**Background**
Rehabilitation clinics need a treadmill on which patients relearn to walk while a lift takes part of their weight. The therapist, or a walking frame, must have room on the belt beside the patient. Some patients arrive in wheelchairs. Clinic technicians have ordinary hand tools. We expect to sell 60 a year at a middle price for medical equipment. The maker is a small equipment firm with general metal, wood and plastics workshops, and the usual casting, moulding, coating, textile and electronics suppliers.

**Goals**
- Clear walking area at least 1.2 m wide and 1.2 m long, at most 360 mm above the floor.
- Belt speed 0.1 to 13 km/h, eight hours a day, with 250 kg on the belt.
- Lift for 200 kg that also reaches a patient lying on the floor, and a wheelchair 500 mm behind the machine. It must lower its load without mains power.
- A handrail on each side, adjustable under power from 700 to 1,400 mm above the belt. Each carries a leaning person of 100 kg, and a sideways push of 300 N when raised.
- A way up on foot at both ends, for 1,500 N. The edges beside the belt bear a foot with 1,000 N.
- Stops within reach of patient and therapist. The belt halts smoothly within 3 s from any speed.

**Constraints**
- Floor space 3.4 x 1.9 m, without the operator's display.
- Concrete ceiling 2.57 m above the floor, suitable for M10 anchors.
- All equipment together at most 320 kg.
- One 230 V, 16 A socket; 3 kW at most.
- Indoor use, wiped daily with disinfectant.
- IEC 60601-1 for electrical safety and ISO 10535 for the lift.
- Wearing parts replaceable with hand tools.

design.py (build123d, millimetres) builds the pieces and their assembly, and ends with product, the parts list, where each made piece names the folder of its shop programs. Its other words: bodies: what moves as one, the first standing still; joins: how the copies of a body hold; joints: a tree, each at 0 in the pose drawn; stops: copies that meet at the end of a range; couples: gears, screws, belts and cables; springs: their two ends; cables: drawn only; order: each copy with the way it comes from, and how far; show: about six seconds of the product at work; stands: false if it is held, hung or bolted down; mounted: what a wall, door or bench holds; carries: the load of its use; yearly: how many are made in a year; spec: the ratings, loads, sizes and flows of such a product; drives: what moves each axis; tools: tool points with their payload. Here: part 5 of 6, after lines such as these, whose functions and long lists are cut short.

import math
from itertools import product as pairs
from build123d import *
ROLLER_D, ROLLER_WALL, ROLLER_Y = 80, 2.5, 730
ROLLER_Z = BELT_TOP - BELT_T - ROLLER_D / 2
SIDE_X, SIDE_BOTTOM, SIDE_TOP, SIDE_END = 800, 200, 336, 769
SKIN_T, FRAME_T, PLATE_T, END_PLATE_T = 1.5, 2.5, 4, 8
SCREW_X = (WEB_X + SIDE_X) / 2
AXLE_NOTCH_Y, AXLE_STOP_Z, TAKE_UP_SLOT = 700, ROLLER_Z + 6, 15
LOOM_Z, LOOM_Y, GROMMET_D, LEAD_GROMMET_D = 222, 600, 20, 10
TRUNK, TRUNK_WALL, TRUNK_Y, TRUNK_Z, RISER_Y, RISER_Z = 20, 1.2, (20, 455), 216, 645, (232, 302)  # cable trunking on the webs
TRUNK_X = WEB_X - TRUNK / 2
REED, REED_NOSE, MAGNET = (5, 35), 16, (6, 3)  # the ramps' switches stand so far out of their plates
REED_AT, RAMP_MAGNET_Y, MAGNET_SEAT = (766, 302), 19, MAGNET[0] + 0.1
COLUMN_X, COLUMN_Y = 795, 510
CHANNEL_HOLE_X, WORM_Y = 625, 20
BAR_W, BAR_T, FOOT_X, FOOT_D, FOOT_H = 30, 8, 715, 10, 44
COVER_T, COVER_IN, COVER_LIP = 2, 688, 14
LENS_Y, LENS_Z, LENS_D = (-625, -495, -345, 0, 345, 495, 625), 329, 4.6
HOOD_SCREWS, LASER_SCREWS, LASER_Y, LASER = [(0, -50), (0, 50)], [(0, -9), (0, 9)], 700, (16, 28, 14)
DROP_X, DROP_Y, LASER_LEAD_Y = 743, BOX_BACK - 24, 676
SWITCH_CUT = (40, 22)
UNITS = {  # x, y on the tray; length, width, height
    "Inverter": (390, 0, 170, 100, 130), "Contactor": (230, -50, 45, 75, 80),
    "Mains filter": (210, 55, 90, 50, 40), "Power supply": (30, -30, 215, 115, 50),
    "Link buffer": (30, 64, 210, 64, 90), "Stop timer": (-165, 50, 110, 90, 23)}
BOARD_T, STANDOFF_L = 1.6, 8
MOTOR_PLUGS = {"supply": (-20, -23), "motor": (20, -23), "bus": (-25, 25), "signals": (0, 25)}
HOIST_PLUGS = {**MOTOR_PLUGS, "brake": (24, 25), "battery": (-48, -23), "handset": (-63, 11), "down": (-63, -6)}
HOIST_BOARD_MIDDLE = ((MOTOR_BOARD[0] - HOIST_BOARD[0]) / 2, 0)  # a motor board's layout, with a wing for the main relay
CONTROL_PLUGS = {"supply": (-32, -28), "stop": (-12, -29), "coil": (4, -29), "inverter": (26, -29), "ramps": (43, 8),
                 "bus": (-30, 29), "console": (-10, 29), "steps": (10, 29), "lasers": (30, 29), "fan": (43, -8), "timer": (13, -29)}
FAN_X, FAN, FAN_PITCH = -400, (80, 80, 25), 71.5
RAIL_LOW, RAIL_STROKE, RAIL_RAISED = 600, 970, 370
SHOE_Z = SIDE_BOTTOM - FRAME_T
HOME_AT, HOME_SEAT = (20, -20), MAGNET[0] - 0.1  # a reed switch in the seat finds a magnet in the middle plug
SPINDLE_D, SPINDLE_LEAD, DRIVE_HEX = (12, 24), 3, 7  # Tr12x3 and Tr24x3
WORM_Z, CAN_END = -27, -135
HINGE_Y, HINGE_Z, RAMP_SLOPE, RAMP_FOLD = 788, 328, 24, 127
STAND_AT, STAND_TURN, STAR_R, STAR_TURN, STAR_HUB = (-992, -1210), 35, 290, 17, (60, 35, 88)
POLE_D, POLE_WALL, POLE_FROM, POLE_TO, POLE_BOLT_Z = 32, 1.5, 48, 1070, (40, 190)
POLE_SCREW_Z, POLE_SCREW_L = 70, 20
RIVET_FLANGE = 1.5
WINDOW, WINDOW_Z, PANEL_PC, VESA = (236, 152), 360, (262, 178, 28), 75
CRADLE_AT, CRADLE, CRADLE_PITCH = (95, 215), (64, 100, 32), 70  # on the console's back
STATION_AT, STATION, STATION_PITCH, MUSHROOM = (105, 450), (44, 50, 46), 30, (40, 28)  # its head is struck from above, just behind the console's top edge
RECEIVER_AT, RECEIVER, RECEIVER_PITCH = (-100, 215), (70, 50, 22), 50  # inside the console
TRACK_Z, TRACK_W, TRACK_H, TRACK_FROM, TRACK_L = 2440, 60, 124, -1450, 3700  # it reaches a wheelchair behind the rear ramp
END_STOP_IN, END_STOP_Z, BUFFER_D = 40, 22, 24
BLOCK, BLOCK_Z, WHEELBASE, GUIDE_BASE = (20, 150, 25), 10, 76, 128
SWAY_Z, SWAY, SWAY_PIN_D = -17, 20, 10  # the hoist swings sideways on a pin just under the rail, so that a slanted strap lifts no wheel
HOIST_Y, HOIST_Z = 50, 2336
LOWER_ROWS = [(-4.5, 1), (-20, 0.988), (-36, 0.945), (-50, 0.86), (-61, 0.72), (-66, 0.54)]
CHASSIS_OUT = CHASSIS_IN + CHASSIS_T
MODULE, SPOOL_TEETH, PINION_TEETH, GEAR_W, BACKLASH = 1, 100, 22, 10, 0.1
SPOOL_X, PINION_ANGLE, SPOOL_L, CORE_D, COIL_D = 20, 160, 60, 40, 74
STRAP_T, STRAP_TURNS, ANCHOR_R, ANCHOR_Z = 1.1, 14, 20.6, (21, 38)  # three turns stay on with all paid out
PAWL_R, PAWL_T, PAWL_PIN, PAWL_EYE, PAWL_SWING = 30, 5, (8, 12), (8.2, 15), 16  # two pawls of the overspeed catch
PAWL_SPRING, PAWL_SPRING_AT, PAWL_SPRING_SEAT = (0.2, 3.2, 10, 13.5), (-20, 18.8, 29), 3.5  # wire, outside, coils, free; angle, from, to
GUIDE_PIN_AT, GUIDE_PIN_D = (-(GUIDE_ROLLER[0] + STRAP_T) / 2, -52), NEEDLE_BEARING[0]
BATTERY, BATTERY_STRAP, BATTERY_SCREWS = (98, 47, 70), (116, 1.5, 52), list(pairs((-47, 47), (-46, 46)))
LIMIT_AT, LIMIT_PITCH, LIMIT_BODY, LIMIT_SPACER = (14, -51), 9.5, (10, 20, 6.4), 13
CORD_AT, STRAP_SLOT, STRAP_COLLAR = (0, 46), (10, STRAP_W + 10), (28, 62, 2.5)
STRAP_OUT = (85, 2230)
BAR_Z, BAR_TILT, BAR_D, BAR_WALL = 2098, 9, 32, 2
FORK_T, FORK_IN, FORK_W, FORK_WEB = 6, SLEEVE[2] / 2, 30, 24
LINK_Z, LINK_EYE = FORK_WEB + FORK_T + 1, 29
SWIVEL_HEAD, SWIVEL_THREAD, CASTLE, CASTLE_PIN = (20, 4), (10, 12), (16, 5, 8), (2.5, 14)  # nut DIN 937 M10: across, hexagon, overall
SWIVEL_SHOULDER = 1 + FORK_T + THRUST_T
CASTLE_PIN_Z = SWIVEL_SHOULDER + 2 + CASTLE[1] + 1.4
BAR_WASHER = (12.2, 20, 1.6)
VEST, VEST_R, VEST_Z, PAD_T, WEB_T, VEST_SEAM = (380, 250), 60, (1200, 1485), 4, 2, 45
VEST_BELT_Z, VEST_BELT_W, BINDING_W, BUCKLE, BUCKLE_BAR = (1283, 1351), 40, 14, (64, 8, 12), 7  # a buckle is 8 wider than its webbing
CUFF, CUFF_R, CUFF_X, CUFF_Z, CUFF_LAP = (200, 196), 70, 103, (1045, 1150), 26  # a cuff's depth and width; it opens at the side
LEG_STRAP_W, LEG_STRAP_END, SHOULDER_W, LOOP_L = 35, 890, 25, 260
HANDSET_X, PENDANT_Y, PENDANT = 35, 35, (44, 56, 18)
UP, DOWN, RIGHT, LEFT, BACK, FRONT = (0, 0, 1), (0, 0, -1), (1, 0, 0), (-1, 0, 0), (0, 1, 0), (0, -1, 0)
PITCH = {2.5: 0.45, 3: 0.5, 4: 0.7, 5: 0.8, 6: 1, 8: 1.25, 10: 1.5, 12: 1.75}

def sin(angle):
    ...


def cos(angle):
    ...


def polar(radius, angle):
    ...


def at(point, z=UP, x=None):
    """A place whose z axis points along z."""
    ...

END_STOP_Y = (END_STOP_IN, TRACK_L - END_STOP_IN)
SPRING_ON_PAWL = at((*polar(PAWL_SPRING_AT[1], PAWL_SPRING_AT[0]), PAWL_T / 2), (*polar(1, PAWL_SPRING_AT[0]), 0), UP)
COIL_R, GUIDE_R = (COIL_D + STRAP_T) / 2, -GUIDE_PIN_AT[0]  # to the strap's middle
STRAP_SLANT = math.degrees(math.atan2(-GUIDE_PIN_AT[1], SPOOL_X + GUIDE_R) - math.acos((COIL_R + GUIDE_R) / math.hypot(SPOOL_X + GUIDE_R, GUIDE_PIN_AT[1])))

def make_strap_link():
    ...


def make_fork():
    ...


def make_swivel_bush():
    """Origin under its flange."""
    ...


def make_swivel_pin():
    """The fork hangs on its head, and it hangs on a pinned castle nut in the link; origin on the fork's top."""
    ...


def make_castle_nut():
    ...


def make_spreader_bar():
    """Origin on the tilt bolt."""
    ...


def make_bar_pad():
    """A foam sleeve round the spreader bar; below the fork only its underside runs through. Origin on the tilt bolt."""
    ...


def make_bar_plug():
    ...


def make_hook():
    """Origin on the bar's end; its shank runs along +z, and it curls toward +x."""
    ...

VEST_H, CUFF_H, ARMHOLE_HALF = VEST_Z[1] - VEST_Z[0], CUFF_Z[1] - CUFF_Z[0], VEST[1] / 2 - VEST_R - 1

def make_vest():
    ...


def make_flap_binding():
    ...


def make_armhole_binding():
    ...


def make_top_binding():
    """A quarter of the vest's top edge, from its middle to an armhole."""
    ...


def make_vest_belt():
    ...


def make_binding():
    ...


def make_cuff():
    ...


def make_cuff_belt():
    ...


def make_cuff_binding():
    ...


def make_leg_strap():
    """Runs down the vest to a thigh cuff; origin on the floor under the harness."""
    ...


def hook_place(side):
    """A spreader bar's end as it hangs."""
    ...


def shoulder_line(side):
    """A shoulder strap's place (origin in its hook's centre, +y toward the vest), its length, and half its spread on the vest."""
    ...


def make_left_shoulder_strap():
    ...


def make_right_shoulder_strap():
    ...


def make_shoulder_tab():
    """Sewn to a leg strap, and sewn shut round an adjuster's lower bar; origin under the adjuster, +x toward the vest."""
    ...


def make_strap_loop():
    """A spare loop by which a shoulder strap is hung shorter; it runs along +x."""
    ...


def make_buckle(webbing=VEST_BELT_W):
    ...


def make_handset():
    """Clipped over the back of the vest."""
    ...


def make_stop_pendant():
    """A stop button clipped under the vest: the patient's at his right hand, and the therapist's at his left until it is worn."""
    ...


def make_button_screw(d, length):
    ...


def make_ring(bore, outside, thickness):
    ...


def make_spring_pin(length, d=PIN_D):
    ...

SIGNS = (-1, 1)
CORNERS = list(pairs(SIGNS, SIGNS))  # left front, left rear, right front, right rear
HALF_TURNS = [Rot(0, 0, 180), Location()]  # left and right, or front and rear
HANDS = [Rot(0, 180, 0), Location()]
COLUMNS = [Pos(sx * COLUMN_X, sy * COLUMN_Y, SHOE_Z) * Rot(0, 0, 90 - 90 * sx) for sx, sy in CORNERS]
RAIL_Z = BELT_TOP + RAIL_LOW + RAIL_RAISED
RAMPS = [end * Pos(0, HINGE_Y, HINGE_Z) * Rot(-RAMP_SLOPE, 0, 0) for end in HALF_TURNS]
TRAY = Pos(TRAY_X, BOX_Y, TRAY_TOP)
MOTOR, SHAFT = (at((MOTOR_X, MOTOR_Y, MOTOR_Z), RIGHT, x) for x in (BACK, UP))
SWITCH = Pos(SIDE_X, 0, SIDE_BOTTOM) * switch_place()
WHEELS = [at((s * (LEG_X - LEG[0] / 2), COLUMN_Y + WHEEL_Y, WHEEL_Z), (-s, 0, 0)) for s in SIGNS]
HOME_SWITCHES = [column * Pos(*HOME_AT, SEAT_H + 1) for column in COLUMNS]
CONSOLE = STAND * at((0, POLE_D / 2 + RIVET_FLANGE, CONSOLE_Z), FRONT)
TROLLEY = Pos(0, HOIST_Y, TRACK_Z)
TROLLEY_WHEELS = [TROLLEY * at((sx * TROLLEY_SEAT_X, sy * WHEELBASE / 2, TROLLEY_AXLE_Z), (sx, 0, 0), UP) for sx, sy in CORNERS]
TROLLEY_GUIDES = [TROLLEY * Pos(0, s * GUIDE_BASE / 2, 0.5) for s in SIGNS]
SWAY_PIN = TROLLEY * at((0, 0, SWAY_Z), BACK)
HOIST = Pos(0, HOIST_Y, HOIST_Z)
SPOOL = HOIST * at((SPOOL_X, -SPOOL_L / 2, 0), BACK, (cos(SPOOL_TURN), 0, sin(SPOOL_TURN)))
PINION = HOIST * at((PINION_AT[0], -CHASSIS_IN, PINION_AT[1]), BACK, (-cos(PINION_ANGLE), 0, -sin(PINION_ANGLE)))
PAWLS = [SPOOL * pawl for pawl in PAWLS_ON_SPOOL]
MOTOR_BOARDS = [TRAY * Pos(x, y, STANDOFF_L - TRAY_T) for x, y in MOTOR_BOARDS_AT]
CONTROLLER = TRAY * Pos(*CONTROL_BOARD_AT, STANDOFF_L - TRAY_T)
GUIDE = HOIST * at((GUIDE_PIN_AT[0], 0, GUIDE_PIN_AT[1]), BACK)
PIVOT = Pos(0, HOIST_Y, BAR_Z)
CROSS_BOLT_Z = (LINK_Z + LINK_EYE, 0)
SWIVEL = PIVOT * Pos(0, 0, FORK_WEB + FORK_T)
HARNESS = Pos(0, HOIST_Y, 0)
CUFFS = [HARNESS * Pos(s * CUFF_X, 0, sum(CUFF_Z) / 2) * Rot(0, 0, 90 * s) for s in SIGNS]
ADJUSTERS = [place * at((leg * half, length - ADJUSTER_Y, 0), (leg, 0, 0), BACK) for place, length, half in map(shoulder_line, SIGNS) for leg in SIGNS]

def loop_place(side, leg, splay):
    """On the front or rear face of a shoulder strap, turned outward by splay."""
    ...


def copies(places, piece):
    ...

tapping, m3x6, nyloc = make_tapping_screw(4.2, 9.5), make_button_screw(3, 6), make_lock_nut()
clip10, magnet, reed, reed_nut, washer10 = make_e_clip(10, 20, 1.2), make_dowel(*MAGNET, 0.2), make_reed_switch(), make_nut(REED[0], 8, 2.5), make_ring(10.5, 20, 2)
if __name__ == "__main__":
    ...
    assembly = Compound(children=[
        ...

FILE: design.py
        PIVOT * Pos(0, 0, LINK_Z) * make_strap_link(),  # Strap link-1
        PIVOT * Pos(0, 0, LINK_Z + FORK_T) * make_swivel_bush(),  # Swivel bush-1
        SWIVEL * make_swivel_pin(),  # Swivel pin-1
        SWIVEL * Pos(0, 0, SWIVEL_SHOULDER) * washer10,  # Swivel washer-1
        SWIVEL * Pos(0, 0, SWIVEL_SHOULDER + 2) * make_castle_nut(),  # Castle nut-1
        SWIVEL * at((CASTLE_PIN[1] / 2, 0, CASTLE_PIN_Z), RIGHT) * make_spring_pin(*CASTLE_PIN[::-1]),  # Castle pin-1
        PIVOT * at((0, 0, FORK_WEB + FORK_T), DOWN) * make_fork(),  # Fork-1
        *copies([PIVOT * at((0, -FORK_IN - FORK_T, z), FRONT) for z in CROSS_BOLT_Z], make_button_screw(8, 60)),  # Cross bolt
        *copies([PIVOT * at((0, FORK_IN + FORK_T, z), BACK) for z in CROSS_BOLT_Z], nyloc),  # Cross nut
        *copies([PIVOT * at((0, s * FORK_IN, 0), (0, -s, 0)) for s in SIGNS], make_ring(*BAR_WASHER)),  # Bar washer
        PIVOT * Rot(0, -BAR_TILT, 0) * make_spreader_bar(),  # Spreader bar-1
        PIVOT * Rot(0, -BAR_TILT, 0) * make_bar_pad(),  # Bar pad-1
        *copies([hook_place(s) for s in SIGNS], make_bar_plug()),  # Bar plug
        *copies([hook_place(s) for s in SIGNS], make_hook()),  # Hook
        HARNESS * Pos(0, 0, VEST_Z[0]) * make_vest(),  # Vest-1
        HARNESS * Pos(0, 0, VEST_Z[0]) * make_binding(),  # Binding-1
        *copies([HARNESS * Pos(0, 0, VEST_Z[1] - BINDING_W / 2) * end * hand for end in HALF_TURNS for hand in HANDS], make_top_binding()),  # Top binding
        *copies([HARNESS * side * at((VEST[0] / 2, 0, VEST_Z[0]), RIGHT) for side in HALF_TURNS], make_armhole_binding()),  # Armhole binding
        HARNESS * at((0, PAD_T - VEST[1] / 2, VEST_Z[0]), FRONT) * make_flap_binding(),  # Flap binding-1
        *copies([HARNESS * Pos(0, 0, z - VEST_BELT_W / 2) for z in VEST_BELT_Z], make_vest_belt()),  # Vest belt
        *copies([HARNESS * at((VEST_SEAM, -VEST[1] / 2, z), FRONT) for z in VEST_BELT_Z] + [cuff * at((0, -CUFF[1] / 2, 0), FRONT) for cuff in CUFFS], make_buckle()),  # Buckle
        *copies([cuff * Pos(0, 0, -CUFF_H / 2) for cuff in CUFFS], make_cuff()),  # Cuff
        *copies([cuff * Pos(0, 0, -VEST_BELT_W / 2) for cuff in CUFFS], make_cuff_belt()),  # Cuff belt
        *copies([cuff * Pos(0, 0, z) for cuff in CUFFS for z in (-CUFF_H / 2, CUFF_H / 2 - BINDING_W)], make_cuff_binding()),  # Cuff binding
        *copies([HARNESS * Pos(s * CUFF_X, 0, 0) * end for s in SIGNS for end in HALF_TURNS], make_leg_strap()),  # Leg strap
        shoulder_line(-1)[0] * make_left_shoulder_strap(),  # Left shoulder strap-1
        shoulder_line(1)[0] * make_right_shoulder_strap(),  # Right shoulder strap-1
        *copies(ADJUSTERS, make_buckle(SHOULDER_W)),  # Adjuster
        *copies(ADJUSTERS, make_shoulder_tab()),  # Shoulder tab
        *copies([loop_place(s, leg, splay) for s, leg, splay in ((-1, -1, 26), (-1, 1, 44), (1, -1, 8), (1, 1, -14))], make_strap_loop()),  # Strap loop
        HARNESS * Pos(HANDSET_X, VEST[1] / 2 + WEB_T, VEST_Z[1]) * make_handset(),  # Handset-1
        *copies([HARNESS * Pos(s * (VEST[0] / 2 + WEB_T), PENDANT_Y, VEST_Z[0]) * Rot(0, 0, -90 * s) for s in SIGNS], make_stop_pendant()),  # Stop pendant
    ])


# ================================================================ product
def some(name, *numbers):
    return [f"{name}-{n}" for n in numbers]


def all_of(name, count):
    return some(name, *range(1, count + 1))


def share(name, k, each):
    """The copies of a piece that belong to the k-th user of so many each."""
    return some(name, *range(k * each + 1, (k + 1) * each + 1))


def nth(k, *names):
    return [f"{name}-{k}" for name in names]


def made(material, finish, *names, **more):
    return {name: {"folder": name.lower().replace(" ", "_"), "material": material, "finish": finish, **more} for name in names}


def unit(name, finish, material, grams, **more):
    return {"bought": name, "finish": finish, "material": material, "grams": grams, **more}


def thread(d, start, end, male=False, pitch=None):
    return {"male": male, "d": d, "pitch": pitch or PITCH[d], "from": list(start), "to": list(end)}


def spot(place, x=0, y=0, z=0):
    return list((place * Pos(x, y, z)).position)


def way(place, direction=UP):
    return list(Vector(spot(place, *direction)) - place.position)


def put(names, direction=None, travel=60, **more):
    step = {"put": [names] if isinstance(names, str) else names, **more}
    return {**step, "from": list(direction), "travel": travel} if direction else step


def group(name, steps, direction=None, travel=60):
    """Builds a group aside, then puts it in."""
    return [{"group": name, "steps": steps}, put("@" + name, direction, travel)]


def cable(d, *points, body="frame", finish="black rubber"):
    """A cable through points, with each corner bent to a little over three diameters."""
    spots, through = [Vector(p) for p in points], []
    for before, here, after in zip(spots, spots[1:], spots[2:]):
        a, b = (here - before).normalized(), (after - here).normalized()
        run = 3.4 * d * math.tan(math.radians(a.get_angle(b) / 2))
        through += [(here - a * run, a), (here + b * run, b)] if run > 0.01 else [(here, a)]
    through = [(spots[0], (spots[1] - spots[0]).normalized()), *through, (spots[-1], (spots[-1] - spots[-2]).normalized())]
    return {"d": d, "finish": finish, "through": [[body, list(p), list(t)] for p, t in through]}


def arch(d, start, end, height, **more):
    return cable(d, start, (*start[:2], height), (*end[:2], height), end, **more)


def terminal(name, x=0, y=0):
    return spot(TRAY, UNITS[name][0] + x, UNITS[name][1] + y, UNITS[name][4])


def motor_plug(k, name):
    return spot(MOTOR_BOARDS[k], *MOTOR_PLUGS[name], 12)


def hoist_plug(name, shift=0):
    """The start of a lead on the hoist's board, in the hoist's coordinates."""
    x, y = HOIST_PLUGS[name]
    return [(x - HOIST_BOARD_MIDDLE[0] + shift, CHASSIS_OUT + BATTERY[1] + STANDOFF_L + rise, -y) for rise in (11, 26)]


def round_batteries(z):
    """The way from behind the hoist's board round the batteries' left end."""
    return [(-78, 106, z), (-106, 80, z), (-106, 30, z)]


def control_plug(name):
    return spot(CONTROLLER, *CONTROL_PLUGS[name], 12)


def into_box(x, height, plug, y=DROP_Y):
    """The way from a notch of the lid along the box's rear wall, behind the motor, to a plug."""
    return [(x, y, height), (plug[0], y, height), (*plug[:2], height), plug]


def loom(x, z, height, plug):
    """The way along a side member, through its trunking, and down into the box."""
    return [(x, DROP_Y, z), *into_box(x, height, plug)]

def column_cable(k, name, d, shift, *start):
    """From a gearmotor, or from start, through the cross channel's grommet to a plug; shift lays the cables side by side."""
    sx, sy = CORNERS[k]
    lane, x, y, z, top = sx * (TRUNK_X + 3 * sy), sx * (CHANNEL_HOLE_X + shift[0]), sy * COLUMN_Y + sx * WORM_Y + shift[1], SHOE_Z + WORM_Z, TRUNK_Z + shift[2]
    lead = [*start, (x, y, start[-1][2])] if start else [(sx * (COLUMN_X + CAN_END), y, z), (x, y, z)]
    return cable(d, *lead, (x, y, top), (lane, y, top), *loom(lane, top + 4, 176 - 9 * (k % 2) + shift[2], motor_plug(k, name)), finish="grey rubber")


def home_cable(k):
    """Passes under the gearmotor."""
    low = WORM_Z - 25
    return column_cable(k, "signals", 3, (-4, 0, -5.5), spot(HOME_SWITCHES[k], z=-REED[1]), spot(COLUMNS[k], *HOME_AT, low), spot(COLUMNS[k], CAN_END, HOME_AT[1], low))


def ramp_cable(s):
    """Inside the side member to a grommet; s is -1 at the left front and 1 at the right rear."""
    x, z, lane = s * REED_AT[0], REED_AT[1], s * (TRUNK_X - 6)
    onward = loom(lane, LOOM_Z, 150, control_plug("ramps")) if s > 0 else into_box(lane, 150, control_plug("ramps"), -LOOM_Y)
    return cable(3, (x, s * (SIDE_END + END_PLATE_T + REED_NOSE - REED[1]), z), (x, s * RISER_Y, z), (s * SCREW_X, s * LOOM_Y, z - 40), (s * SCREW_X, s * LOOM_Y, LOOM_Z),
                 (lane, s * LOOM_Y, LOOM_Z), *onward)


def console_cable(*points):
    """From the end of the console's cable, under the panel computer."""
    middle, low = POLE_D / 2 + RIVET_FLANGE, WINDOW_Z - PANEL_PC[1] / 2
    return cable(3, *[spot(CONSOLE, *p) for p in ((14, low, middle), (14, low - 18, middle), *points)])


def switch_cable(z, *rest):
    """Over the belt motor."""
    return cable(6, spot(SWITCH, -SWITCH_CUT[0] / 2, z, -10), (783, -LOOM_Y, LOOM_Z + z), (DROP_X, -LOOM_Y, LOOM_Z + z), (DROP_X - 24, -LOOM_Y, 197 + z), *rest)


def step_cable(s):
    """The right one drops in a riser; the left one passes over the belt's edge, through the axle's notch and along the side member."""
    start, lane = (s * (COVER_IN + 9), LENS_Y[0] - 8, LENS_Z), s * (TRUNK_X + 5)
    if s > 0:
        return cable(3, start, (start[0], -RISER_Y - 5, LENS_Z - 2), (lane, -RISER_Y - 5, LENS_Z - 2), (lane, -RISER_Y - 5, TRUNK_Z - 2), *loom(lane, TRUNK_Z - 2, 145, control_plug("steps")))
    notch, low = -AXLE_NOTCH_Y - 8, LOOM_Z + 4
    return cable(3, start, (start[0], notch, LENS_Z - 2), (-SCREW_X - 8, notch, LENS_Z - 2), (-SCREW_X - 8, -LOOM_Y, low + 30), (-SCREW_X - 8, -LOOM_Y, low), (lane + 18, -LOOM_Y, low),
                 *into_box(lane + 18, 145, control_plug("steps"), -LOOM_Y))


def hoist_cable(*points, d=3, finish="black rubber"):
    return cable(d, *[spot(HOIST, *p) for p in points], body="hoist", finish=finish)


def hoist_pair(d, apart, *points):
    """A red and a black lead side by side, which part toward their terminals."""
    shifts = [Vector(0.8 * d, 0, 0)] * 2 + [Vector(0.5, -0.5, 0.5) * d] * (len(points) - 3) + [Vector(apart) / 2]
    return [hoist_cable(*[Vector(p) + shift * s for p, shift in zip(points, shifts)], d=d, finish=f"{colour} rubber") for s, colour in ((-1, "red"), (1, "black"))]


def handset_cord():
    """Straight from the board to behind the bar, then coiled down to the handset."""
    lead = hoist_cable(*hoist_plug("handset"), (-28, 112, -32), (0, 95, -47), (*CORD_AT, -52), (*CORD_AT, -90), (4, 118, -285))["through"]
    top, bottom = Vector(spot(HOIST, 4, 118, -300)), Vector(spot(HARNESS, HANDSET_X, VEST[1] / 2 + 13, VEST_Z[1] + 70))
    turns = [(k / 4, 90 * k) for k in range(4 * 28)]
    coil = [["hoist" if n < 27 else "spreader", list(top + (bottom - top) * (n / 28) + Vector(cos(a), sin(a)) * 10), list(Vector(-sin(a), cos(a), -0.28).normalized())] for n, a in turns]
    return {"d": 3.2, "finish": "black rubber", "through": lead + coil + [["spreader", spot(HARNESS, HANDSET_X, VEST[1] / 2 + 13, VEST_Z[1] + 20), DOWN]]}


def strap_cord(y):
    """The flat strap, from its coil over the guide roller to its eye; it is drawn as cords side by side."""
    (x, z), corner = polar(-COIL_R, STRAP_SLANT), GUIDE_PIN_AT[1] + GUIDE_R * math.tan(math.radians(STRAP_SLANT / 2))
    points = [spot(HOIST, SPOOL_X + x, y, z), spot(HOIST, 0, y, corner), spot(HOIST, 0, y, LOWER_ROWS[-1][0])]
    return {"d": STRAP_T, "finish": "dark grey fabric", "through": cable(STRAP_T, *points, body="hoist")["through"] + [["link", spot(PIVOT, 0, y, CROSS_BOLT_Z[0] + 21), DOWN]]}


STEEL, BLUE, BLACK = "mild steel S235", "#3d8bd4 paint", "#17181d paint"
LEAD_SCREW = "telescopic lead screw set Tr12x3 in Tr24x3, stroke 970, 1500 N"
BELT_MOTOR = "brushless servo motor, flange 130, 230 V 2 kW 2000 rpm 9.55 N m, with brake and encoder"
COLUMN_MOTOR = "DC motor 24 V 100 W with worm gear 75:1, 80 rpm 5.25 N m, with Hall sensors"
HOIST_MOTOR = "DC motor 63 x 110, 24 V 240 W input, 0.5 N m at S3 10 %, with worm gear 70:1, 40 rpm 18 N m, hollow shaft 14, with electric brake, hand crank socket and Hall sensors"
PANEL = "touch panel computer 11 inch 24 V 12 W, VESA 75"
BRIGHT = ["Ramp bolt", "Cover screw", "Shoe screw", "Cross bolt", "Earth stud", "Fan screw", "Shell screw", "Buffer bolt", "Pole bolt"]
STAGES = ["left front", "left rear", "right front", "right rear"]
RAILS, ENDS = ["left rail", "right rail"], ["front ramp", "rear ramp"]
HEAD_RIM = (FORK_WEB - SWIVEL_HEAD[1], SWIVEL_HEAD[0] / 2)  # the bar tilts until it meets the swivel pin's head
TILT = math.degrees(math.acos(BAR_D / 2 / math.hypot(*HEAD_RIM)) - math.atan2(*HEAD_RIM[::-1]))
TRAVEL = [TRACK_FROM + y + s * (BUFFER_D + BLOCK[1]) / 2 - HOIST_Y for y, s in zip(END_STOP_Y, (1, -1))]
PAID_OUT = HOIST_Z + LOWER_ROWS[-1][0] - BAR_Z - CROSS_BOLT_Z[0]
STRAP_PER_DEGREE = math.pi * COIL_D / 360  # on the full coil; as the coil shrinks, the spool makes 11 turns in all and not 9

pieces = {
    **made(STEEL, BLUE, "Cross channel", "Side member", "Side skin", "Switch skin", "End plate", "Switch plate", "End lug", "Pocket plate", "Motor box", "Box end",
           "Base rail", "Foot rib", "Jack bar", "Leg", "Foot plate", "Box lid", "Belt guard", "Service cover", "Hanger"),
    **made("structural steel S355", BLUE, "Bearer"),
    **made(STEEL, BLACK, "Shoe", "Shoe end", "Outer tube", "Middle tube", "Inner tube", "Top plug", "Top plate", "Rail post", "Hinge leaf", "Sensor leaf", "Ramp plate", "Bar plug"),
    **made(STEEL, BLACK, "Front hinge leaf", "Front sensor leaf"),
    **made("structural steel S355", BLACK, "Handrail"),
    **made("alloy steel 42CrMo4", BLACK, "Spreader bar", "Hook"),
    **made(STEEL, "steel", "Key strip"),
    **made(STEEL, "#2a2c33 paint", "Side cover", "Sensor cover"),
    **{name: made(STEEL, BLACK, "Knuckle")["Knuckle"] for name in ("Leaf knuckle", "Ramp knuckle")},
    **made(STEEL, "zinc steel", "Motor plate", "Motor stand", "Roller tube", "Axle tube", "Roller cap", "Drive hub", "Journal", "Axle spacer", "Trolley block", "Battery strap"),
    **made(STEEL, "blackened steel", "Chassis top", "Motor side plate", "Battery side plate"),
    **made("structural steel S355", "blackened steel", "Stem"),
    **made("stainless steel 304", "stainless steel", "Strap link", "Fork", "Swivel pin"),
    **made("steel C45", "zinc steel", "Motor pulley", "Hinge pin", "Trolley axle", "Spool shaft", "Guide roller", "Sway pin"),
    **made("hardened shaft steel", "steel", "Guide pin"),
    **made("alloy steel 42CrMo4", "blackened steel", "Spool", "Pawl", "Catch ring", "Trolley eye"),
    **made("case-hardening steel 16MnCr5", "blackened steel", "Pinion"),
    **made("stainless steel 304", "stainless steel", "Pawl spring"),
    **made("galvanised steel DX51D", "zinc steel", "Tray"),
    **made(STEEL, "#b9c0c2 paint", "Pole", "Console back", "Ceiling bracket"),
    **made("aluminium 6061-T6", "aluminium", "Bearing seat", "Tread plate", "Beam cleat"),
    **made("aluminium 6063-T6", "aluminium", "Ramp beam"),
    **made("aluminium 6063-T6", "#e4e6f0 paint", "Ceiling rail"),
    **made("acetal (POM)", "black plastic", "Middle plug", "Inner plug", "Outer bush", "Middle bush", "Trolley wheel", "Nip bar"),
    **made("plywood", "#2b1518 plastic", "Deck board"),
    **made("plywood", "#2b1518 plastic", "Ramp", inside="maple"),  # film faced; the router's cuts show the pale wood
    **made("rubber NR", "black rubber", "Cushion"),
    **made("PA12", "#24262c plastic", "Sensor hood", "Band"),
    **made("PA12", "#eeeef4 paint", "Upper shell", "Lower shell"),
    **made("acrylic", "#4b4262 plastic", "Shell panel", "Lamp panel"),
    **made("ABS", "#c3c9cb plastic", "Console shell", "Console boss"),
    **made("fabric", "#7f9fe0 fabric", "Vest", "Cuff"),
    **made("fabric", "#14141c fabric", "Binding", "Top binding", "Armhole binding", "Flap binding", "Cuff binding", "Vest belt", "Cuff belt", "Leg strap",
           "Left shoulder strap", "Right shoulder strap", "Shoulder tab", "Strap loop"),
    **made("FR4", "green plastic", "Motor board", "Hoist board", "Control board"),

    "Belt motor": unit(BELT_MOTOR, "black paint", "aluminium", 9200),
    "Belt motor shaft": unit(BELT_MOTOR, "steel", "steel", 250),
    "Running belt": unit("endless PVC running belt 1460 x 3166 x 2, with waxed low-friction polyester back and V-guide K8", "#1d1f28 rubber", "rubber", 9600),
    "Drive belt": unit("ribbed belt 14 PJ 572", "black rubber", "rubber", 70),
    "Motor key": unit("parallel key DIN 6885 6 x 6 x 40", "steel", "steel", 11),
    "Pinion key": unit("parallel key DIN 6885 A 5 x 5 x 28", "steel", "steel", 5),
    **{f"Roller bearing {ring}": unit("sealed self-aligning ball bearing 2205-2RS", "steel", "steel", grams) for ring, grams in (("inner", 35), ("outer", 125))},
    **{f"Spindle bearing {ring}": unit("double-row angular contact ball bearing 3200-2RS", "steel", "steel", grams) for ring, grams in (("inner", 15), ("outer", 36))},
    "Axle shim": unit("shim ring DIN 988 25 x 35 x 1", "steel", "steel", 4),
    "Floating nut": unit("floating weld nut M6 in its cage", BLUE, "mild steel S235", 10, threads=[thread(6, (0, 0, 0), (0, 0, 5))]),
    "Trunking": unit("self-adhesive cable trunking 20 x 20 x 435", "grey plastic", "PVC", 55),
    "Riser": unit("self-adhesive cable trunking 20 x 20 x 70", "grey plastic", "PVC", 9),
    **{name: unit("threaded reed switch M5 x 35 with two-core cable, normally open, 24 V 0.5 A", "black plastic", "PA6-GF30", 4, threads=[thread(REED[0], (0, 0, 0), (0, 0, -REED[1]), male=True)])
       for name in ("Ramp switch", "Home switch")},
    "Levelling foot": unit("levelling foot 40, M10", "black plastic", "steel", 65, threads=[thread(FOOT_D, (0, 0, 12), (0, 0, FOOT_H), male=True)]),
    "Transport wheel": unit("polyamide wheel 80 x 22 with hub", "black plastic", "PA6", 90),
    "Wheel hub": unit("polyamide wheel 80 x 22 with hub", "zinc steel", "steel", 14),
    "Sleeve": unit("spacer 8.2 x 12 x 36", "zinc steel", "mild steel S235", 17),
    "Slide bush": unit("spacer 8.2 x 10 x 8.2", "zinc steel", "steel", 2),
    "Shoe nut": unit("weld nut DIN 929 M8", BLACK, "mild steel S235", 6, threads=[thread(8, (0, 0, -0.8), (0, 0, 6.5))]),
    "Fan": unit("fan 80 x 80 x 25, 24 V 2 W, with M4 inserts", "black plastic", "PBT-GF30 V0", 80,
                threads=[thread(4, (sx * FAN_PITCH / 2, sy * FAN_PITCH / 2, 0), (sx * FAN_PITCH / 2, sy * FAN_PITCH / 2, FAN[2])) for sx, sy in CORNERS]),
    "Rivet nut": unit("rivet nut M6", "zinc steel", "steel", 4, threads=[thread(6, (0, 0, RIVET_FLANGE), (0, 0, -13))]),
    "Inverter": unit("servo inverter 230 V 2 kW with ramp-stop input, safe torque off, brake resistor and brake output", "dark grey plastic", "PC-ABS V0", 1400),
    "Link buffer": unit("DC link buffer 400 V 10 mF, with buffered output 24 V 1.5 A", "aluminium", "aluminium", 1500),
    "Stop timer": unit("safety relay 24 V with contacts that open 3 s late", "yellow plastic", "PA6-GF30 V0", 200),
    "Contactor": unit("contactor, four poles 25 A, coil 24 V", "grey plastic", "PA6-GF30 V0", 300),
    "Mains filter": unit("medical mains filter 250 V 16 A", "aluminium", "aluminium", 250),
    "Power supply": unit("medical power supply 230 V to 24 V 600 W", "aluminium", "aluminium", 1100),
    "Mains inlet": unit("fused mains inlet IEC 60320 C20, 250 V 16 A, snap-in", "black plastic", "PA6", 45),
    "Mains switch": unit("lit rocker switch, two poles 250 V 16 A, snap-in, with terminal boot", "#2a1014 plastic", "PA6", 25),
    "Stop button": unit("latching emergency stop button 16 mm, normally closed, 24 V 3 A, snap-in", "#7c3a3c plastic", "PA6", 20),
    "Stop station": unit("latching emergency stop button 40 mm in its case, normally closed, 24 V 3 A", "red plastic", "PC", 120,
                         threads=[thread(4, (0, s * STATION_PITCH / 2, 0), (0, s * STATION_PITCH / 2, -6)) for s in SIGNS]),
    "Stop receiver": unit("fail-safe radio stop receiver for two pendants, 24 V 1 W, with safety contacts", "dark grey plastic", "ABS", 70,
                          threads=[thread(4, (s * RECEIVER_PITCH / 2, 0, 0), (s * RECEIVER_PITCH / 2, 0, 6)) for s in SIGNS]),
    "Stop pendant": unit("cordless emergency stop pendant with fall sensor and belt clip", "red plastic", "ABS", 60),
    **{f"{stage} glide ring": unit(f"slit guide ring 8 x 1.5 for a bore of {bore}", "white plastic", "acetal (POM)", 3, flexible=True) for stage, bore in (("Middle", 67), ("Inner", 60.5))},
    **{name: unit(f"polyester shim strip 0.1 x {size}", "white plastic", "PET", grams, flexible=True) for name, size, grams in (
        ("Middle ring shim", "8 x 193", 0.2), ("Inner ring shim", "8 x 173", 0.2), ("Outer bush shim", "26.5 x 208", 0.8), ("Middle bush shim", "26.5 x 187", 0.7))},
    "Grommet": unit("grommet 20 x 14", "black rubber", "rubber", 2),
    "Lead grommet": unit("grommet 10 x 5 for a wall of 6", "black rubber", "rubber", 1),
    "Step sensor": unit("infrared step sensor strip 24 V 2 W", "aluminium", "aluminium", 300),
    "Laser sensor": unit("laser distance sensor 24 V 1 W, class 1", "black plastic", "ABS", 25, threads=[thread(3, (*p, 0), (*p, 6)) for p in LASER_SCREWS]),
    "Column gearmotor": unit(COLUMN_MOTOR, "zinc steel", "steel", 750),
    "Column output": unit(COLUMN_MOTOR, "steel", "steel", 50),
    "Spindle": unit(LEAD_SCREW, "steel", "steel", 400),
    "Lower nut": unit(LEAD_SCREW, "bronze", "bronze", 110),
    "Hollow spindle": unit(LEAD_SCREW, "steel", "steel", 650),
    "Upper nut": unit(LEAD_SCREW, "bronze", "bronze", 70),
    "Middle pin": unit("spring pin ISO 8752 4 x 18", "blackened steel", "spring steel", 1),
    "Inner pin": unit("spring pin ISO 8752 4 x 16", "blackened steel", "spring steel", 1),
    "Rail cap": unit("ribbed rubber tube plug 40", "black rubber", "rubber", 8),
    "Ramp nut": unit("flange nut DIN 6923 M6", "zinc steel", "steel", 3, threads=[thread(6, (0, 0, 0), (0, 0, 6))]),
    "Ramp handle": unit("ledge handle 160", "#1c1d26 plastic", "PA6-GF30", 140),
    "Star base": unit("five-arm star base 580 with glides, socket 32", "#101012 plastic", "PA6-GF30", 2200,
                      threads=[thread(6, (-STAR_HUB[0] / 2 - 8, 0, POLE_SCREW_Z), (-POLE_D / 2, 0, POLE_SCREW_Z))]),
    "Panel computer": unit(PANEL, "black plastic", "ABS", 1000, threads=[thread(4, (sx * VESA / 2, sy * VESA / 2, 0), (sx * VESA / 2, sy * VESA / 2, 12)) for sx, sy in CORNERS]),
    "Screen": unit(PANEL, "#2aa7ee plastic", "glass", 200),
    "Charging cradle": unit("handset cradle with lead battery charger, 24 V in, 27.6 V 0.5 A out", "#e8e8e0 plastic", "ABS", 130,
                            threads=[thread(4, (0, s * CRADLE_PITCH / 2, 0), (0, s * CRADLE_PITCH / 2, -5)) for s in SIGNS]),
    "End buffer": unit("rubber buffer sleeve 24 x 12 x 53", "black rubber", "rubber", 21),
    "Buffer sleeve": unit("spacer 8.2 x 12 x 54", "zinc steel", "steel", 26),
    "Guide spacer": unit("spacer 5 x 8 x 4.5", "zinc steel", "steel", 1),
    "Strap coil": unit("polyester lifting strap 35 x 2650, 15 kN", "dark grey fabric", "fabric", 100),
    "Strap eye": unit("sewn eye and stop hem of the lifting strap 35", "dark grey fabric", "fabric", 10),  # one piece with the coil and the cords
    "Needle bearing": unit("drawn cup needle bearing HK1015", "steel", "steel", 6),
    "Roller spacer": unit("spacer 10.2 x 15 x 12.2", "white plastic", "PA6", 1),
    "Switch spacer": unit("spacer 2.7 x 5 x 13", "zinc steel", "steel", 1),
    "Limit spacer": unit("spacer 2.7 x 5 x 3", "zinc steel", "steel", 0.3),
    "Pawl pin": unit("hardened dowel pin ISO 8734 8 m6 x 12", "steel", "bearing steel 100Cr6", 4.7),
    "Spool spacer": unit("spacer 20.1 x 23.5 x 46", "steel", "steel", 42),
    "Spool shim": unit("shim ring 20 x 23.5 x 0.8", "steel", "steel", 1),
    "Hoist gearmotor": unit(HOIST_MOTOR, "black paint", "steel", 2400),
    "Hoist output": unit(HOIST_MOTOR, "steel", "steel", 92),
    "Lowering button": unit("push button switch 22 x 30, three poles changeover, momentary, 24 V 20 A, snap-in", "#eeeef4 plastic", "PA6", 20),
    "Cord bush": unit("cord protector 6 x 3.4", "#d8d8d0 rubber", "rubber", 1),
    **{name: unit(f"{kind} microswitch 24 V 1 A", "black plastic", "PBT-GF30", 4, threads=[thread(2.5, (0, s * LIMIT_PITCH / 2, 0), (0, s * LIMIT_PITCH / 2, LIMIT_BODY[2])) for s in SIGNS])
       for name, kind in (("Limit switch", "roller lever"), ("End switch", "rotary roller lever"), ("Slack switch", "rotary roller lever"))},
    "Battery fuse": unit("blade fuse 32 V 15 A in a push-on holder for a 4.8 tab", "blue plastic", "PA6", 4),
    "Charge display": unit("LCD module 5 V 0.01 W", "#8e9a94 plastic", "PC", 8),
    "Battery": unit("sealed lead battery 12 V 2.2 Ah", "dark grey plastic", "ABS", 850),
    "Lamp module": unit("LED status module 5 V 0.1 W", "#f0a0a8 plastic", "PC", 12),
    "Swivel bush": unit("flanged bronze bush 12 x 14 x 22 x 7.5", "bronze", "bronze", 5),
    "Castle nut": unit("castle nut DIN 937 M10 A2", "stainless steel", "stainless steel 304", 7, threads=[thread(10, (0, 0, 0), (0, 0, CASTLE[2]))]),
    "Castle pin": unit("spring pin ISO 8752 2.5 x 14", "stainless steel", "spring steel", 0.35),
    "Bar washer": unit("thrust washer 12.2 x 20 x 1.6", "black plastic", "PA6", 1),
    "Bar pad": unit("slit closed-cell rubber foam sleeve 48 x 32 x 509 with smooth skin", "black rubber", "rubber", 60, flexible=True),
    "Buckle": unit("side-release buckle 40", "#5c5f70 plastic", "acetal (POM)", 22),
    "Adjuster": unit("adjusting buckle 25, 5 kN", "#17181d paint", "aluminium", 30),
    "Handset": unit("handset with up, down and stop buttons, charging contacts and belt clip, 24 V", "#e8e8e0 plastic", "ABS", 110),
    **{name: {"bought": standard, **({"finish": "zinc steel"} if name in BRIGHT else {})} for standard, names in {
        "BEARING 608": ["Trolley bearing inner", "Trolley bearing outer"], "BEARING 625": ["Guide bearing inner", "Guide bearing outer"],
        "BEARING 6804": ["Spool bearing inner", "Spool bearing outer"], "ISO10642 M5x12": ["Catch screw"], "MAGNET 6x3": ["Home magnet", "Ramp magnet"],
        "ISO4035 M5": ["Ramp switch nut", "Home switch nut"], "TAPPING 4.2x16": ["Beam screw"], "TAPPING 4.2x22": ["Nip screw"],
        "ISO4762 M2.5x20": ["Switch screw"], "ISO10642 M2.5x20": ["Strap switch screw"], "ISO4762 M4x10": ["Hoist motor screw"], "ISO4762 M4x20": ["Gearmotor screw"],
        "ISO4762 M5x20": ["Guide screw"], "ISO4762 M8x20": ["Motor screw"], "ISO4017 M8x20": ["Plate screw"], "ISO4762 M8x80": ["Wheel bolt"], "ISO4017 M10x70": ["Take-up bolt"],
        "ISO7040 M10": ["Eye nut"], "ISO7380 M3x6": ["Board screw"], "ISO7380 M3x10": ["Laser screw"],
        "ISO7380 M4x6": ["Battery screw", "Cradle screw", "Station screw", "Receiver screw", "Trim screw"], "ISO7380 M4x8": ["Shell screw"],
        "ISO7380 M4x10": ["Computer screw", "Fan screw"], "ISO7380 M5x16": ["Earth stud"], "ISO7380 M6x12": ["Pole bolt"], "ISO7380 M6x16": ["Cover screw"],
        "ISO7380 M6x35": ["Ramp bolt"], "ISO7380 M8x16": ["Top screw", "Shoe screw"], "ISO7380 M8x20": ["Post screw"], "ISO7380 M8x60": ["Cross bolt"],
        "ISO7380 M8x70": ["Buffer bolt"], "ISO10642 M4x8": ["Anchor screw"], "ISO10642 M6x12": ["Hanger screw", "Tread screw"], "ISO4026 M6x20": ["Pole screw"],
        "ISO10642 M6x40": ["Deck screw"], "ISO10642 M8x20": ["Bracket screw"], "ISO4026 M5x6": ["Pulley screw"], "ISO4017 M8x80": ["Jack screw"],
        "TAPPING 4.2x9.5": ["Tray screw", "Unit screw", "Lid screw", "Service screw"], "TAPPING 4.2x13": ["Console screw"], "TAPPING 2.9x13": ["Hood screw"],
        "WOOD 4x25": ["Handle screw"], "ISO4032 M5": ["Earth nut"], "ISO4032 M8": ["Jack nut"], "ISO4035 M10": ["Foot nut"], "CLINCH M6": ["Clinch nut"],
        "ISO4035 M12x1.5": ["Gland nut"], "ISO7040 M8": ["Wheel nut", "Buffer nut", "Cross nut"], "ISO7089 M8": ["Plate washer"],
        "ISO7089 M10": ["Take-up washer", "Swivel washer"], "DIN6799 6": ["Hinge clip", "Trolley clip", "Pin clip"], "DIN6799 8": ["Spindle clip", "Sway clip"], "DIN6799 10": ["Shaft clip", "Pinion clip"],
        "STANDOFF M3x8": ["Standoff"], "GLAND M12": ["Gland"]}.items() for name in names},
}

HARNESS_COPIES = [*nth(1, "Vest", "Binding", "Flap binding", "Left shoulder strap", "Right shoulder strap", "Handset"), *all_of("Stop pendant", 2),
                  *(c for name in ("Armhole binding", "Vest belt", "Cuff", "Cuff belt") for c in all_of(name, 2)),
                  *(c for name in ("Top binding", "Cuff binding", "Buckle", "Leg strap", "Adjuster", "Shoulder tab", "Strap loop") for c in all_of(name, 4))]
bodies = {
    "frame": ["Cross channel-1"],
    "motor shaft": nth(1, "Belt motor shaft", "Motor key", "Motor pulley", "Pulley screw"),
    "drive roller": ["Roller tube-1", "Roller cap-1", "Drive hub-1", *some("Roller bearing outer", 1, 3)],
    "idler roller": ["Roller tube-2", *some("Roller cap", 2, 3), *some("Roller bearing outer", 2, 4)],
    **{f"wheel {n}": [f"Transport wheel-{n}"] for n in (1, 2)},
    **{rail: [f"Handrail-{k + 1}", *(c for name in ("Rail cap", "Upper nut", "Inner plug", "Inner ring shim", "Inner glide ring", "Inner tube", "Inner pin", "Top plug", "Top plate") for c in share(name, k, 2)),
              *(c for name in ("Top screw", "Rail post", "Post screw") for c in share(name, k, 4))] for k, rail in enumerate(RAILS)},
    **{f"{name} stage": nth(n, "Lower nut", "Middle plug", "Middle ring shim", "Middle glide ring", "Middle tube", "Middle pin", "Middle bush", "Middle bush shim", "Home magnet")
       for n, name in enumerate(STAGES, 1)},
    **{f"{name} hollow spindle": nth(n, "Hollow spindle") for n, name in enumerate(STAGES, 1)},
    **{f"{name} spindle": nth(n, "Spindle", "Column output", "Spindle bearing inner", "Spindle clip") for n, name in enumerate(STAGES, 1)},
    **{end: [*nth(k + 1, "Ramp", "Nip bar", "Ramp beam", "Ramp magnet"),
             *(c for name, each in (("Ramp plate", 2), ("Ramp knuckle", 4), ("Ramp bolt", 10), ("Ramp nut", 10), ("Ramp handle", 2), ("Handle screw", 4),
                                    ("Beam cleat", 2), ("Beam screw", 6), ("Nip screw", 6)) for c in share(name, k, each))] for k, end in enumerate(ENDS)},
    "trolley": [*nth(1, "Trolley block", "Trolley eye", "Eye nut"),
                *(c for name, count in (("Trolley axle", 2), ("Trolley bearing inner", 4), ("Trolley clip", 4), ("Guide bearing inner", 2), ("Guide spacer", 2),
                                        ("Guide screw", 2)) for c in all_of(name, count))],
    "hoist": [*nth(1, "Stem", "Sway pin", "Chassis top", "Motor side plate", "Battery side plate", "Catch ring", "Spool shaft", "Spool spacer", "Shaft clip", "Guide pin", "Pin clip",
                   "Hoist gearmotor", "Limit switch", "End switch", "Slack switch", "Battery strap", "Hoist board", "Upper shell", "Band", "Lower shell", "Lowering button", "Cord bush",
                   "Shell panel", "Charge display", "Lamp panel", "Lamp module"),
              *(c for name, count in (("Sway clip", 2), ("Spool bearing inner", 2), ("Spool shim", 2), ("Hoist motor screw", 3), ("Catch screw", 4), ("Switch screw", 2), ("Strap switch screw", 4),
                                      ("Limit spacer", 2), ("Switch spacer", 4), ("Roller spacer", 2), ("Battery", 2), ("Battery fuse", 2), ("Battery screw", 4), ("Shell screw", 6)) for c in all_of(name, count)),
              *share("Standoff", 5, 4), *share("Board screw", 5, 4)],
    **{f"trolley wheel {n}": nth(n, "Trolley wheel", "Trolley bearing outer") for n in (1, 2, 3, 4)},
    **{f"guide wheel {n}": nth(n, "Guide bearing outer") for n in (1, 2)},
    **{f"pawl {n}": [f"Pawl-{n}"] for n in (1, 2)},
    "spool": [*nth(1, "Spool", "Strap coil"), *all_of("Pawl pin", 2), *all_of("Anchor screw", 2), *all_of("Spool bearing outer", 2)],
    "pinion": nth(1, "Hoist output", "Pinion key", "Pinion", "Pinion clip"),
    "guide roller": ["Guide roller-1", *all_of("Needle bearing", 2)],
    "link": [*nth(1, "Strap link", "Strap eye", "Swivel bush", "Cross bolt", "Cross nut"), "Sleeve-3"],
    "fork": [*nth(1, "Swivel pin", "Fork", "Swivel washer", "Castle nut", "Castle pin"), "Cross bolt-2", "Cross nut-2", "Sleeve-4", *all_of("Bar washer", 2)],
    "spreader": ["Spreader bar-1", "Bar pad-1", *all_of("Bar plug", 2), *all_of("Hook", 2), *HARNESS_COPIES],
}

# Welds are MIG fillets, stitched on sheet; hinge knuckles, column tubes (from outside) and spreader bar are TIG welded; key strips and weld nuts are
# resistance welded. Machine screws that have no lock nut go in with medium threadlocker, which isn't listed as a join
END_PLATES = [*nth(1, "End plate", "Switch plate"), *nth(2, "End plate", "Switch plate")]
LEAF_COPIES = nth(1, "Front sensor leaf", "Front hinge leaf", "Hinge leaf", "Sensor leaf")
joins = [
    *[[a, b, "weld"] for a, b in [
        *pairs(all_of("Cross channel", 2), all_of("Side member", 2)), ("Side skin-1", "Side member-1"), ("Switch skin-1", "Side member-2"),
        *zip(END_PLATES, some("Side member", 2, 1, 1, 2)), *zip(all_of("Pocket plate", 4), some("Side member", 1, 1, 2, 2)),
        *zip(END_PLATES, ["Switch skin-1", "Side skin-1", "Side skin-1", "Switch skin-1"]), *zip(all_of("End lug", 4), END_PLATES),
        *zip(all_of("Floating nut", 8), 4 * ["Side member-1"] + 4 * ["Side member-2"]), *zip(all_of("Foot rib", 2), some("Base rail", 1, 4)),
        *zip(all_of("Beam cleat", 4), some("Ramp beam", 1, 1, 2, 2)),
        *zip(all_of("Sleeve", 2), all_of("Leg", 2)), *zip(all_of("Key strip", 4), all_of("Outer tube", 4)), *((f"Shoe nut-{k + 1}", f"Shoe-{k // 4 + 1}") for k in range(16)),
        *pairs([*all_of("Box end", 2), *all_of("Base rail", 4), *all_of("Foot rib", 2), "Jack bar-1", "Cross channel-1"], ["Motor box-1"]), *pairs(["Jack bar-1"], some("Base rail", 2, 3)),
        *zip(all_of("Box end", 2), all_of("Side member", 2)), *pairs(all_of("Leg", 2), ["Cross channel-2"]), *zip(all_of("Foot plate", 2), all_of("Leg", 2)),
        ("Motor stand-1", "Motor plate-1"), ("Belt guard-1", "Box lid-1"),
        *zip(all_of("Hanger", 8), some("Bearer", 1, 1, 2, 2, 3, 3, 4, 4)),
        *zip(all_of("Journal", 4), some("Axle tube", 1, 2, 1, 2)), *zip([*all_of("Roller cap", 3), "Drive hub-1"], some("Roller tube", 1, 2, 2, 1)),
        *zip(all_of("Outer tube", 4), all_of("Shoe", 4)), *zip(all_of("Shoe end", 4), all_of("Shoe", 4)), *zip(all_of("Top plug", 4), all_of("Inner tube", 4)),
        *zip(all_of("Rail post", 8), some("Handrail", 1, 1, 1, 1, 2, 2, 2, 2)),
        *zip(all_of("Leaf knuckle", 8), [leaf for leaf in LEAF_COPIES for _ in SIGNS]), *zip(all_of("Ramp knuckle", 8), some("Ramp plate", 1, 1, 2, 2, 3, 3, 4, 4)),
        *pairs(nth(1, "Stem", "Motor side plate", "Battery side plate"), ["Chassis top-1"]),
        *pairs(all_of("Bar plug", 2), ["Spreader bar-1"]), *zip(all_of("Hook", 2), all_of("Bar plug", 2))]],
    *[[a, b, "press"] for a, b in [
        *zip(all_of("Roller bearing inner", 4), all_of("Journal", 4)), *zip(all_of("Roller bearing outer", 4), ["Roller cap-1", "Roller cap-2", "Drive hub-1", "Roller cap-3"]),
        *(pair for a, b in (("Spindle bearing outer", "Bearing seat"), ("Spindle bearing inner", "Spindle"), ("Middle pin", "Middle plug"), ("Inner pin", "Inner plug"),
                            ("Trolley bearing outer", "Trolley wheel"))  # a wheel is also caught between its bearing and the block
          for pair in zip(all_of(a, 4), all_of(b, 4))),
        *zip(all_of("Rail cap", 4), some("Handrail", 1, 1, 2, 2)), *zip(all_of("Standoff", 24), 20 * ["Tray-1"] + 4 * ["Battery strap-1"]),
        *zip(all_of("Clinch nut", 16), 8 * ["Side member-1"] + 8 * ["Side member-2"]), *pairs(all_of("Needle bearing", 2), ["Guide roller-1"]),
        *pairs([*all_of("Trolley axle", 2), "Trolley eye-1"], ["Trolley block-1"]), *pairs([*all_of("Spool bearing outer", 2), *all_of("Pawl pin", 2)], ["Spool-1"]),
        *pairs(nth(1, "Fork", "Castle pin"), ["Swivel pin-1"]), *zip(all_of("Home magnet", 4), all_of("Middle plug", 4)), *zip(all_of("Battery fuse", 2), all_of("Battery", 2))]],
    *[[f"Rivet nut-{k + 1}", f"Bearer-{k // 2 + 1}", "crimp"] for k in range(8)], *[[nut, "Pole-1", "crimp"] for nut in some("Rivet nut", 9, 10)],
    *[[a, b, "snap"] for a, b in [
        ("Mains inlet-1", "Motor box-1"), ("Mains switch-1", "Switch skin-1"), ("Stop button-1", "Side skin-1"), ("Stop button-2", "Switch skin-1"),
        *pairs(nth(1, "Lowering button", "Cord bush"), ["Lower shell-1"]), *pairs(all_of("Sway clip", 2), ["Sway pin-1"]),
        *zip(all_of("Grommet", 9), some("Cross channel", 1, 2, 1, 2) + some("Side member", 1, 1, 2, 2, 2)), *zip(all_of("Lead grommet", 2), LEAF_COPIES[::3]),
        *(pair for a, b in (("Outer bush", "Outer tube"), ("Middle bush", "Middle tube"), ("Spindle clip", "Spindle")) for pair in zip(all_of(a, 4), all_of(b, 4))),
        *zip(all_of("Hinge clip", 8), some("Hinge pin", 1, 1, 2, 2, 3, 3, 4, 4)),
        *zip(all_of("Trolley clip", 4), some("Trolley axle", 1, 2, 1, 2)), ("Shaft clip-1", "Spool shaft-1"), ("Pin clip-1", "Guide pin-1"),
        ("Pinion clip-1", "Pinion-1")]],
    *[[a, b, "glue"] for a, b in [
        ("Bar pad-1", "Spreader bar-1"), ("Step sensor-1", "Side cover-1"), ("Step sensor-2", "Sensor cover-1"), *pairs(all_of("Console boss", 4), ["Console shell-1"]),
        ("Screen-1", "Panel computer-1"), ("Shell panel-1", "Upper shell-1"), ("Lamp panel-1", "Lower shell-1"), ("Lamp module-1", "Lamp panel-1"), ("Charge display-1", "Shell panel-1"),
        *((f"Cushion-{k + 9}", f"Bearer-{k // 2 + 1}") for k in range(8)),
        *zip(all_of("Ramp magnet", 2), all_of("Ramp", 2)), *zip(all_of("Trunking", 4) + all_of("Riser", 2), some("Side member", 1, 1, 2, 2, 2, 2))]],
    *[[a, b, "sew"] for a, b in [  # belts are sewn on at the back only, so that they can be drawn tight; buckles and adjusters sit in the webbing's turns
        *pairs([*nth(1, "Binding", "Flap binding"), *all_of("Top binding", 4), *all_of("Armhole binding", 2), *all_of("Vest belt", 2)], ["Vest-1"]),
        *zip(all_of("Cuff belt", 2) + all_of("Cuff binding", 4), some("Cuff", 1, 2, 1, 1, 2, 2)),
        *pairs(all_of("Leg strap", 4), ["Binding-1"]), *zip(all_of("Leg strap", 4), some("Top binding", 2, 3, 1, 4)), *zip(all_of("Leg strap", 4), some("Cuff belt", 1, 1, 2, 2)),
        *zip(all_of("Leg strap", 4), all_of("Shoulder tab", 4)),
        *zip(all_of("Strap loop", 4), 2 * ["Left shoulder strap-1"] + 2 * ["Right shoulder strap-1"])]],
    ["Strap coil-1", "Spool-1", "linked"], *[[clip, "Vest-1", "clamp"] for clip in ["Handset-1", *all_of("Stop pendant", 2)]],
]


def joint(name, kind, on, place, axis, moves=None, **more):
    return {"name": name, "type": kind, "on": on, "moves": moves or name, "at": list(place), "axis": list(axis), **more}


RAIL_RANGE = [-RAIL_RAISED, RAIL_STROKE - RAIL_RAISED]
joints = [
    joint("drive roller", "hinge", "frame", (0, -ROLLER_Y, ROLLER_Z), LEFT),
    joint("idler roller", "hinge", "frame", (0, ROLLER_Y, ROLLER_Z), LEFT),
    joint("motor shaft", "hinge", "frame", spot(SHAFT), LEFT),
    *[joint(rail, "slide", "frame", (s * COLUMN_X, 0, RAIL_Z), UP, range=RAIL_RANGE) for s, rail in zip(SIGNS, RAILS)],
    *[j for name, column in zip(STAGES, COLUMNS) for j in (
        joint(f"{name} stage", "slide", "frame", spot(column), UP, range=[v / 2 for v in RAIL_RANGE]),
        joint(f"{name} hollow spindle", "hinge", f"{name} stage", spot(column), UP),
        joint(f"{name} spindle", "hinge", "frame", spot(column), UP))],
    # A ramp lies with its toe on the floor, or leans 13 degrees past upright on its hinge leaves.
    *[joint(end, "hinge", "frame", spot(ramp), way(ramp, RIGHT), range=[0, RAMP_FOLD], holds_by="hand") for end, ramp in zip(ENDS, RAMPS)],
    *[joint(f"wheel {n}", "hinge", "frame", spot(wheel), RIGHT) for n, wheel in enumerate(WHEELS, 1)],
    joint("trolley", "slide", "frame", spot(TROLLEY), BACK, range=TRAVEL),
    *[joint(f"trolley wheel {n}", "hinge", "trolley", spot(wheel), LEFT) for n, wheel in enumerate(TROLLEY_WHEELS, 1)],
    *[joint(f"guide wheel {n}", "hinge", "trolley", spot(guide), UP) for n, guide in enumerate(TROLLEY_GUIDES, 1)],
    joint("sway", "hinge", "trolley", spot(SWAY_PIN), BACK, moves="hoist", range=[-SWAY, SWAY], holds_by="load"),
    joint("spool", "hinge", "hoist", spot(SPOOL), FRONT, range=[(v - PAID_OUT) / STRAP_PER_DEGREE for v in STRAP_OUT]),
    *[joint(f"pawl {n}", "hinge", "spool", spot(pawl, PAWL_R), BACK, range=[0, PAWL_SWING], holds_by="load") for n, pawl in enumerate(PAWLS, 1)],
    joint("pinion", "hinge", "hoist", spot(PINION), FRONT),
    joint("guide roller", "hinge", "hoist", spot(GUIDE), FRONT),
    joint("strap", "cord", "hoist", spot(HOIST, z=LOWER_ROWS[-1][0]), DOWN, moves="link", range=[v - PAID_OUT for v in STRAP_OUT]),
    joint("swivel", "hinge", "link", spot(PIVOT), UP, moves="fork"),
    joint("tilt", "hinge", "fork", spot(PIVOT), FRONT, moves="spreader", range=[-TILT - BAR_TILT, TILT - BAR_TILT], holds_by="load"),
]

stops = [
    *[{"joint": rail, "at": end, "between": nth(2 * k + 1, "Upper nut", "Hollow spindle")} for k, rail in enumerate(RAILS) for end in RAIL_RANGE],
    *[{"joint": end, "at": RAMP_FOLD, "between": [f"Ramp plate-{2 * k + 1}", LEAF_COPIES[2 * k]]} for k, end in enumerate(ENDS)],
    *[{"joint": "trolley", "at": end, "between": ["Trolley block-1", f"End buffer-{n}"]} for n, end in enumerate(TRAVEL, 1)],
    *[{"joint": "tilt", "at": s * TILT - BAR_TILT, "between": ["Spreader bar-1", "Swivel pin-1"]} for s in SIGNS],
    *[{"joint": "sway", "at": s * SWAY, "between": ["Stem-1", "Trolley eye-1"]} for s in SIGNS],
    *[{"joint": f"pawl {n}", "at": end, "between": [f"Pawl-{n}", other]} for n in (1, 2) for end, other in ((0, "Spool-1"), (PAWL_SWING, "Catch ring-1"))],
]

# 0.17 N holds each pawl in against one and a half times its weight; one of the two flies out at 130 to 230 rpm, where the drive turns the spool at 9.
# The load then has fallen 70 at most, and 200 kg pull the strap with 8 kN: 10.5 kN on one pin alone, 320 MPa of bending between the cheeks.
springs = [{"copy": f"Pawl spring-{n}", "from": ["spool", spot(pawl * SPRING_ON_PAWL)], "to": [f"pawl {n}", spot(pawl * SPRING_ON_PAWL, z=PAWL_SPRING_AT[2] - PAWL_SPRING_AT[1])]}
           for n, pawl in enumerate(PAWLS, 1)]

couples = [
    {"follows": "motor shaft", "drive": "drive roller", "between": ["Motor pulley-1", "Drive hub-1"], "belt": "Drive belt-1"},
    {"follows": "idler roller", "drive": "drive roller", "between": ["Roller tube-2", "Roller tube-1"], "belt": "Running belt-1"},
    *[c for n, name in enumerate(STAGES, 1) for c in (
        {"follows": f"{name} hollow spindle", "drive": RAILS[(n - 1) // 2], "ratio": -180 / SPINDLE_LEAD, "between": nth(n, "Hollow spindle", "Upper nut"), "unit": True},
        {"follows": f"{name} spindle", "drive": f"{name} hollow spindle", "ratio": 1, "between": nth(n, "Spindle", "Hollow spindle"), "unit": True},
        {"follows": f"{name} stage", "drive": f"{name} spindle", "ratio": -SPINDLE_LEAD / 360, "between": nth(n, "Lower nut", "Spindle"), "unit": True})],
    {"follows": "pinion", "drive": "spool", "ratio": -SPOOL_TEETH / PINION_TEETH, "between": ["Pinion-1", "Spool-1"]},
    {"follows": "strap", "drive": "spool", "ratio": STRAP_PER_DEGREE, "drum": "Strap coil-1"},
]

drives = [
    # 9.55 N m x 100 / 42 pulls the belt with 540 N, where 2500 N on the waxed deck drag 500 at most; 5050 degrees a second is 13 km/h on the belt, and 2000 rpm.
    # Each of the drive belt's ribs then carries 32 N and 143 W. The inverter limits the motor to 15 N m.
    {"joint": "drive roller", "by": ["Belt motor-1", "Belt motor shaft-1"], "rated": 22, "peak": 35, "speed": 5050, "brake": True},
    # Two columns of 1500 N under each rail: 80 rpm on two leads of 3 mm, 44 W from 100. The worms hold the load, and the controller keeps the pair in step.
    # The boards cut off at a tenth over the rated force, and sooner on the way down. The front column's gearmotor is named for both
    *[{"joint": rail, "by": nth(2 * k + 1, "Column gearmotor", "Column output"), "rated": 3000, "peak": 3300, "speed": 8} for k, rail in enumerate(RAILS)],
    # 0.5 N m x 70 at 52 % is 18 N m; x 100 / 22 it lifts 200 kg on the full coil, at 22 to 34 mm a second.
    # The board cuts off at a fifth over that load, with less current as the coil shrinks.
    {"joint": "spool", "by": ["Hoist gearmotor-1", "Hoist output-1"], "rated": 79, "peak": 95, "speed": 53, "brake": True},
]
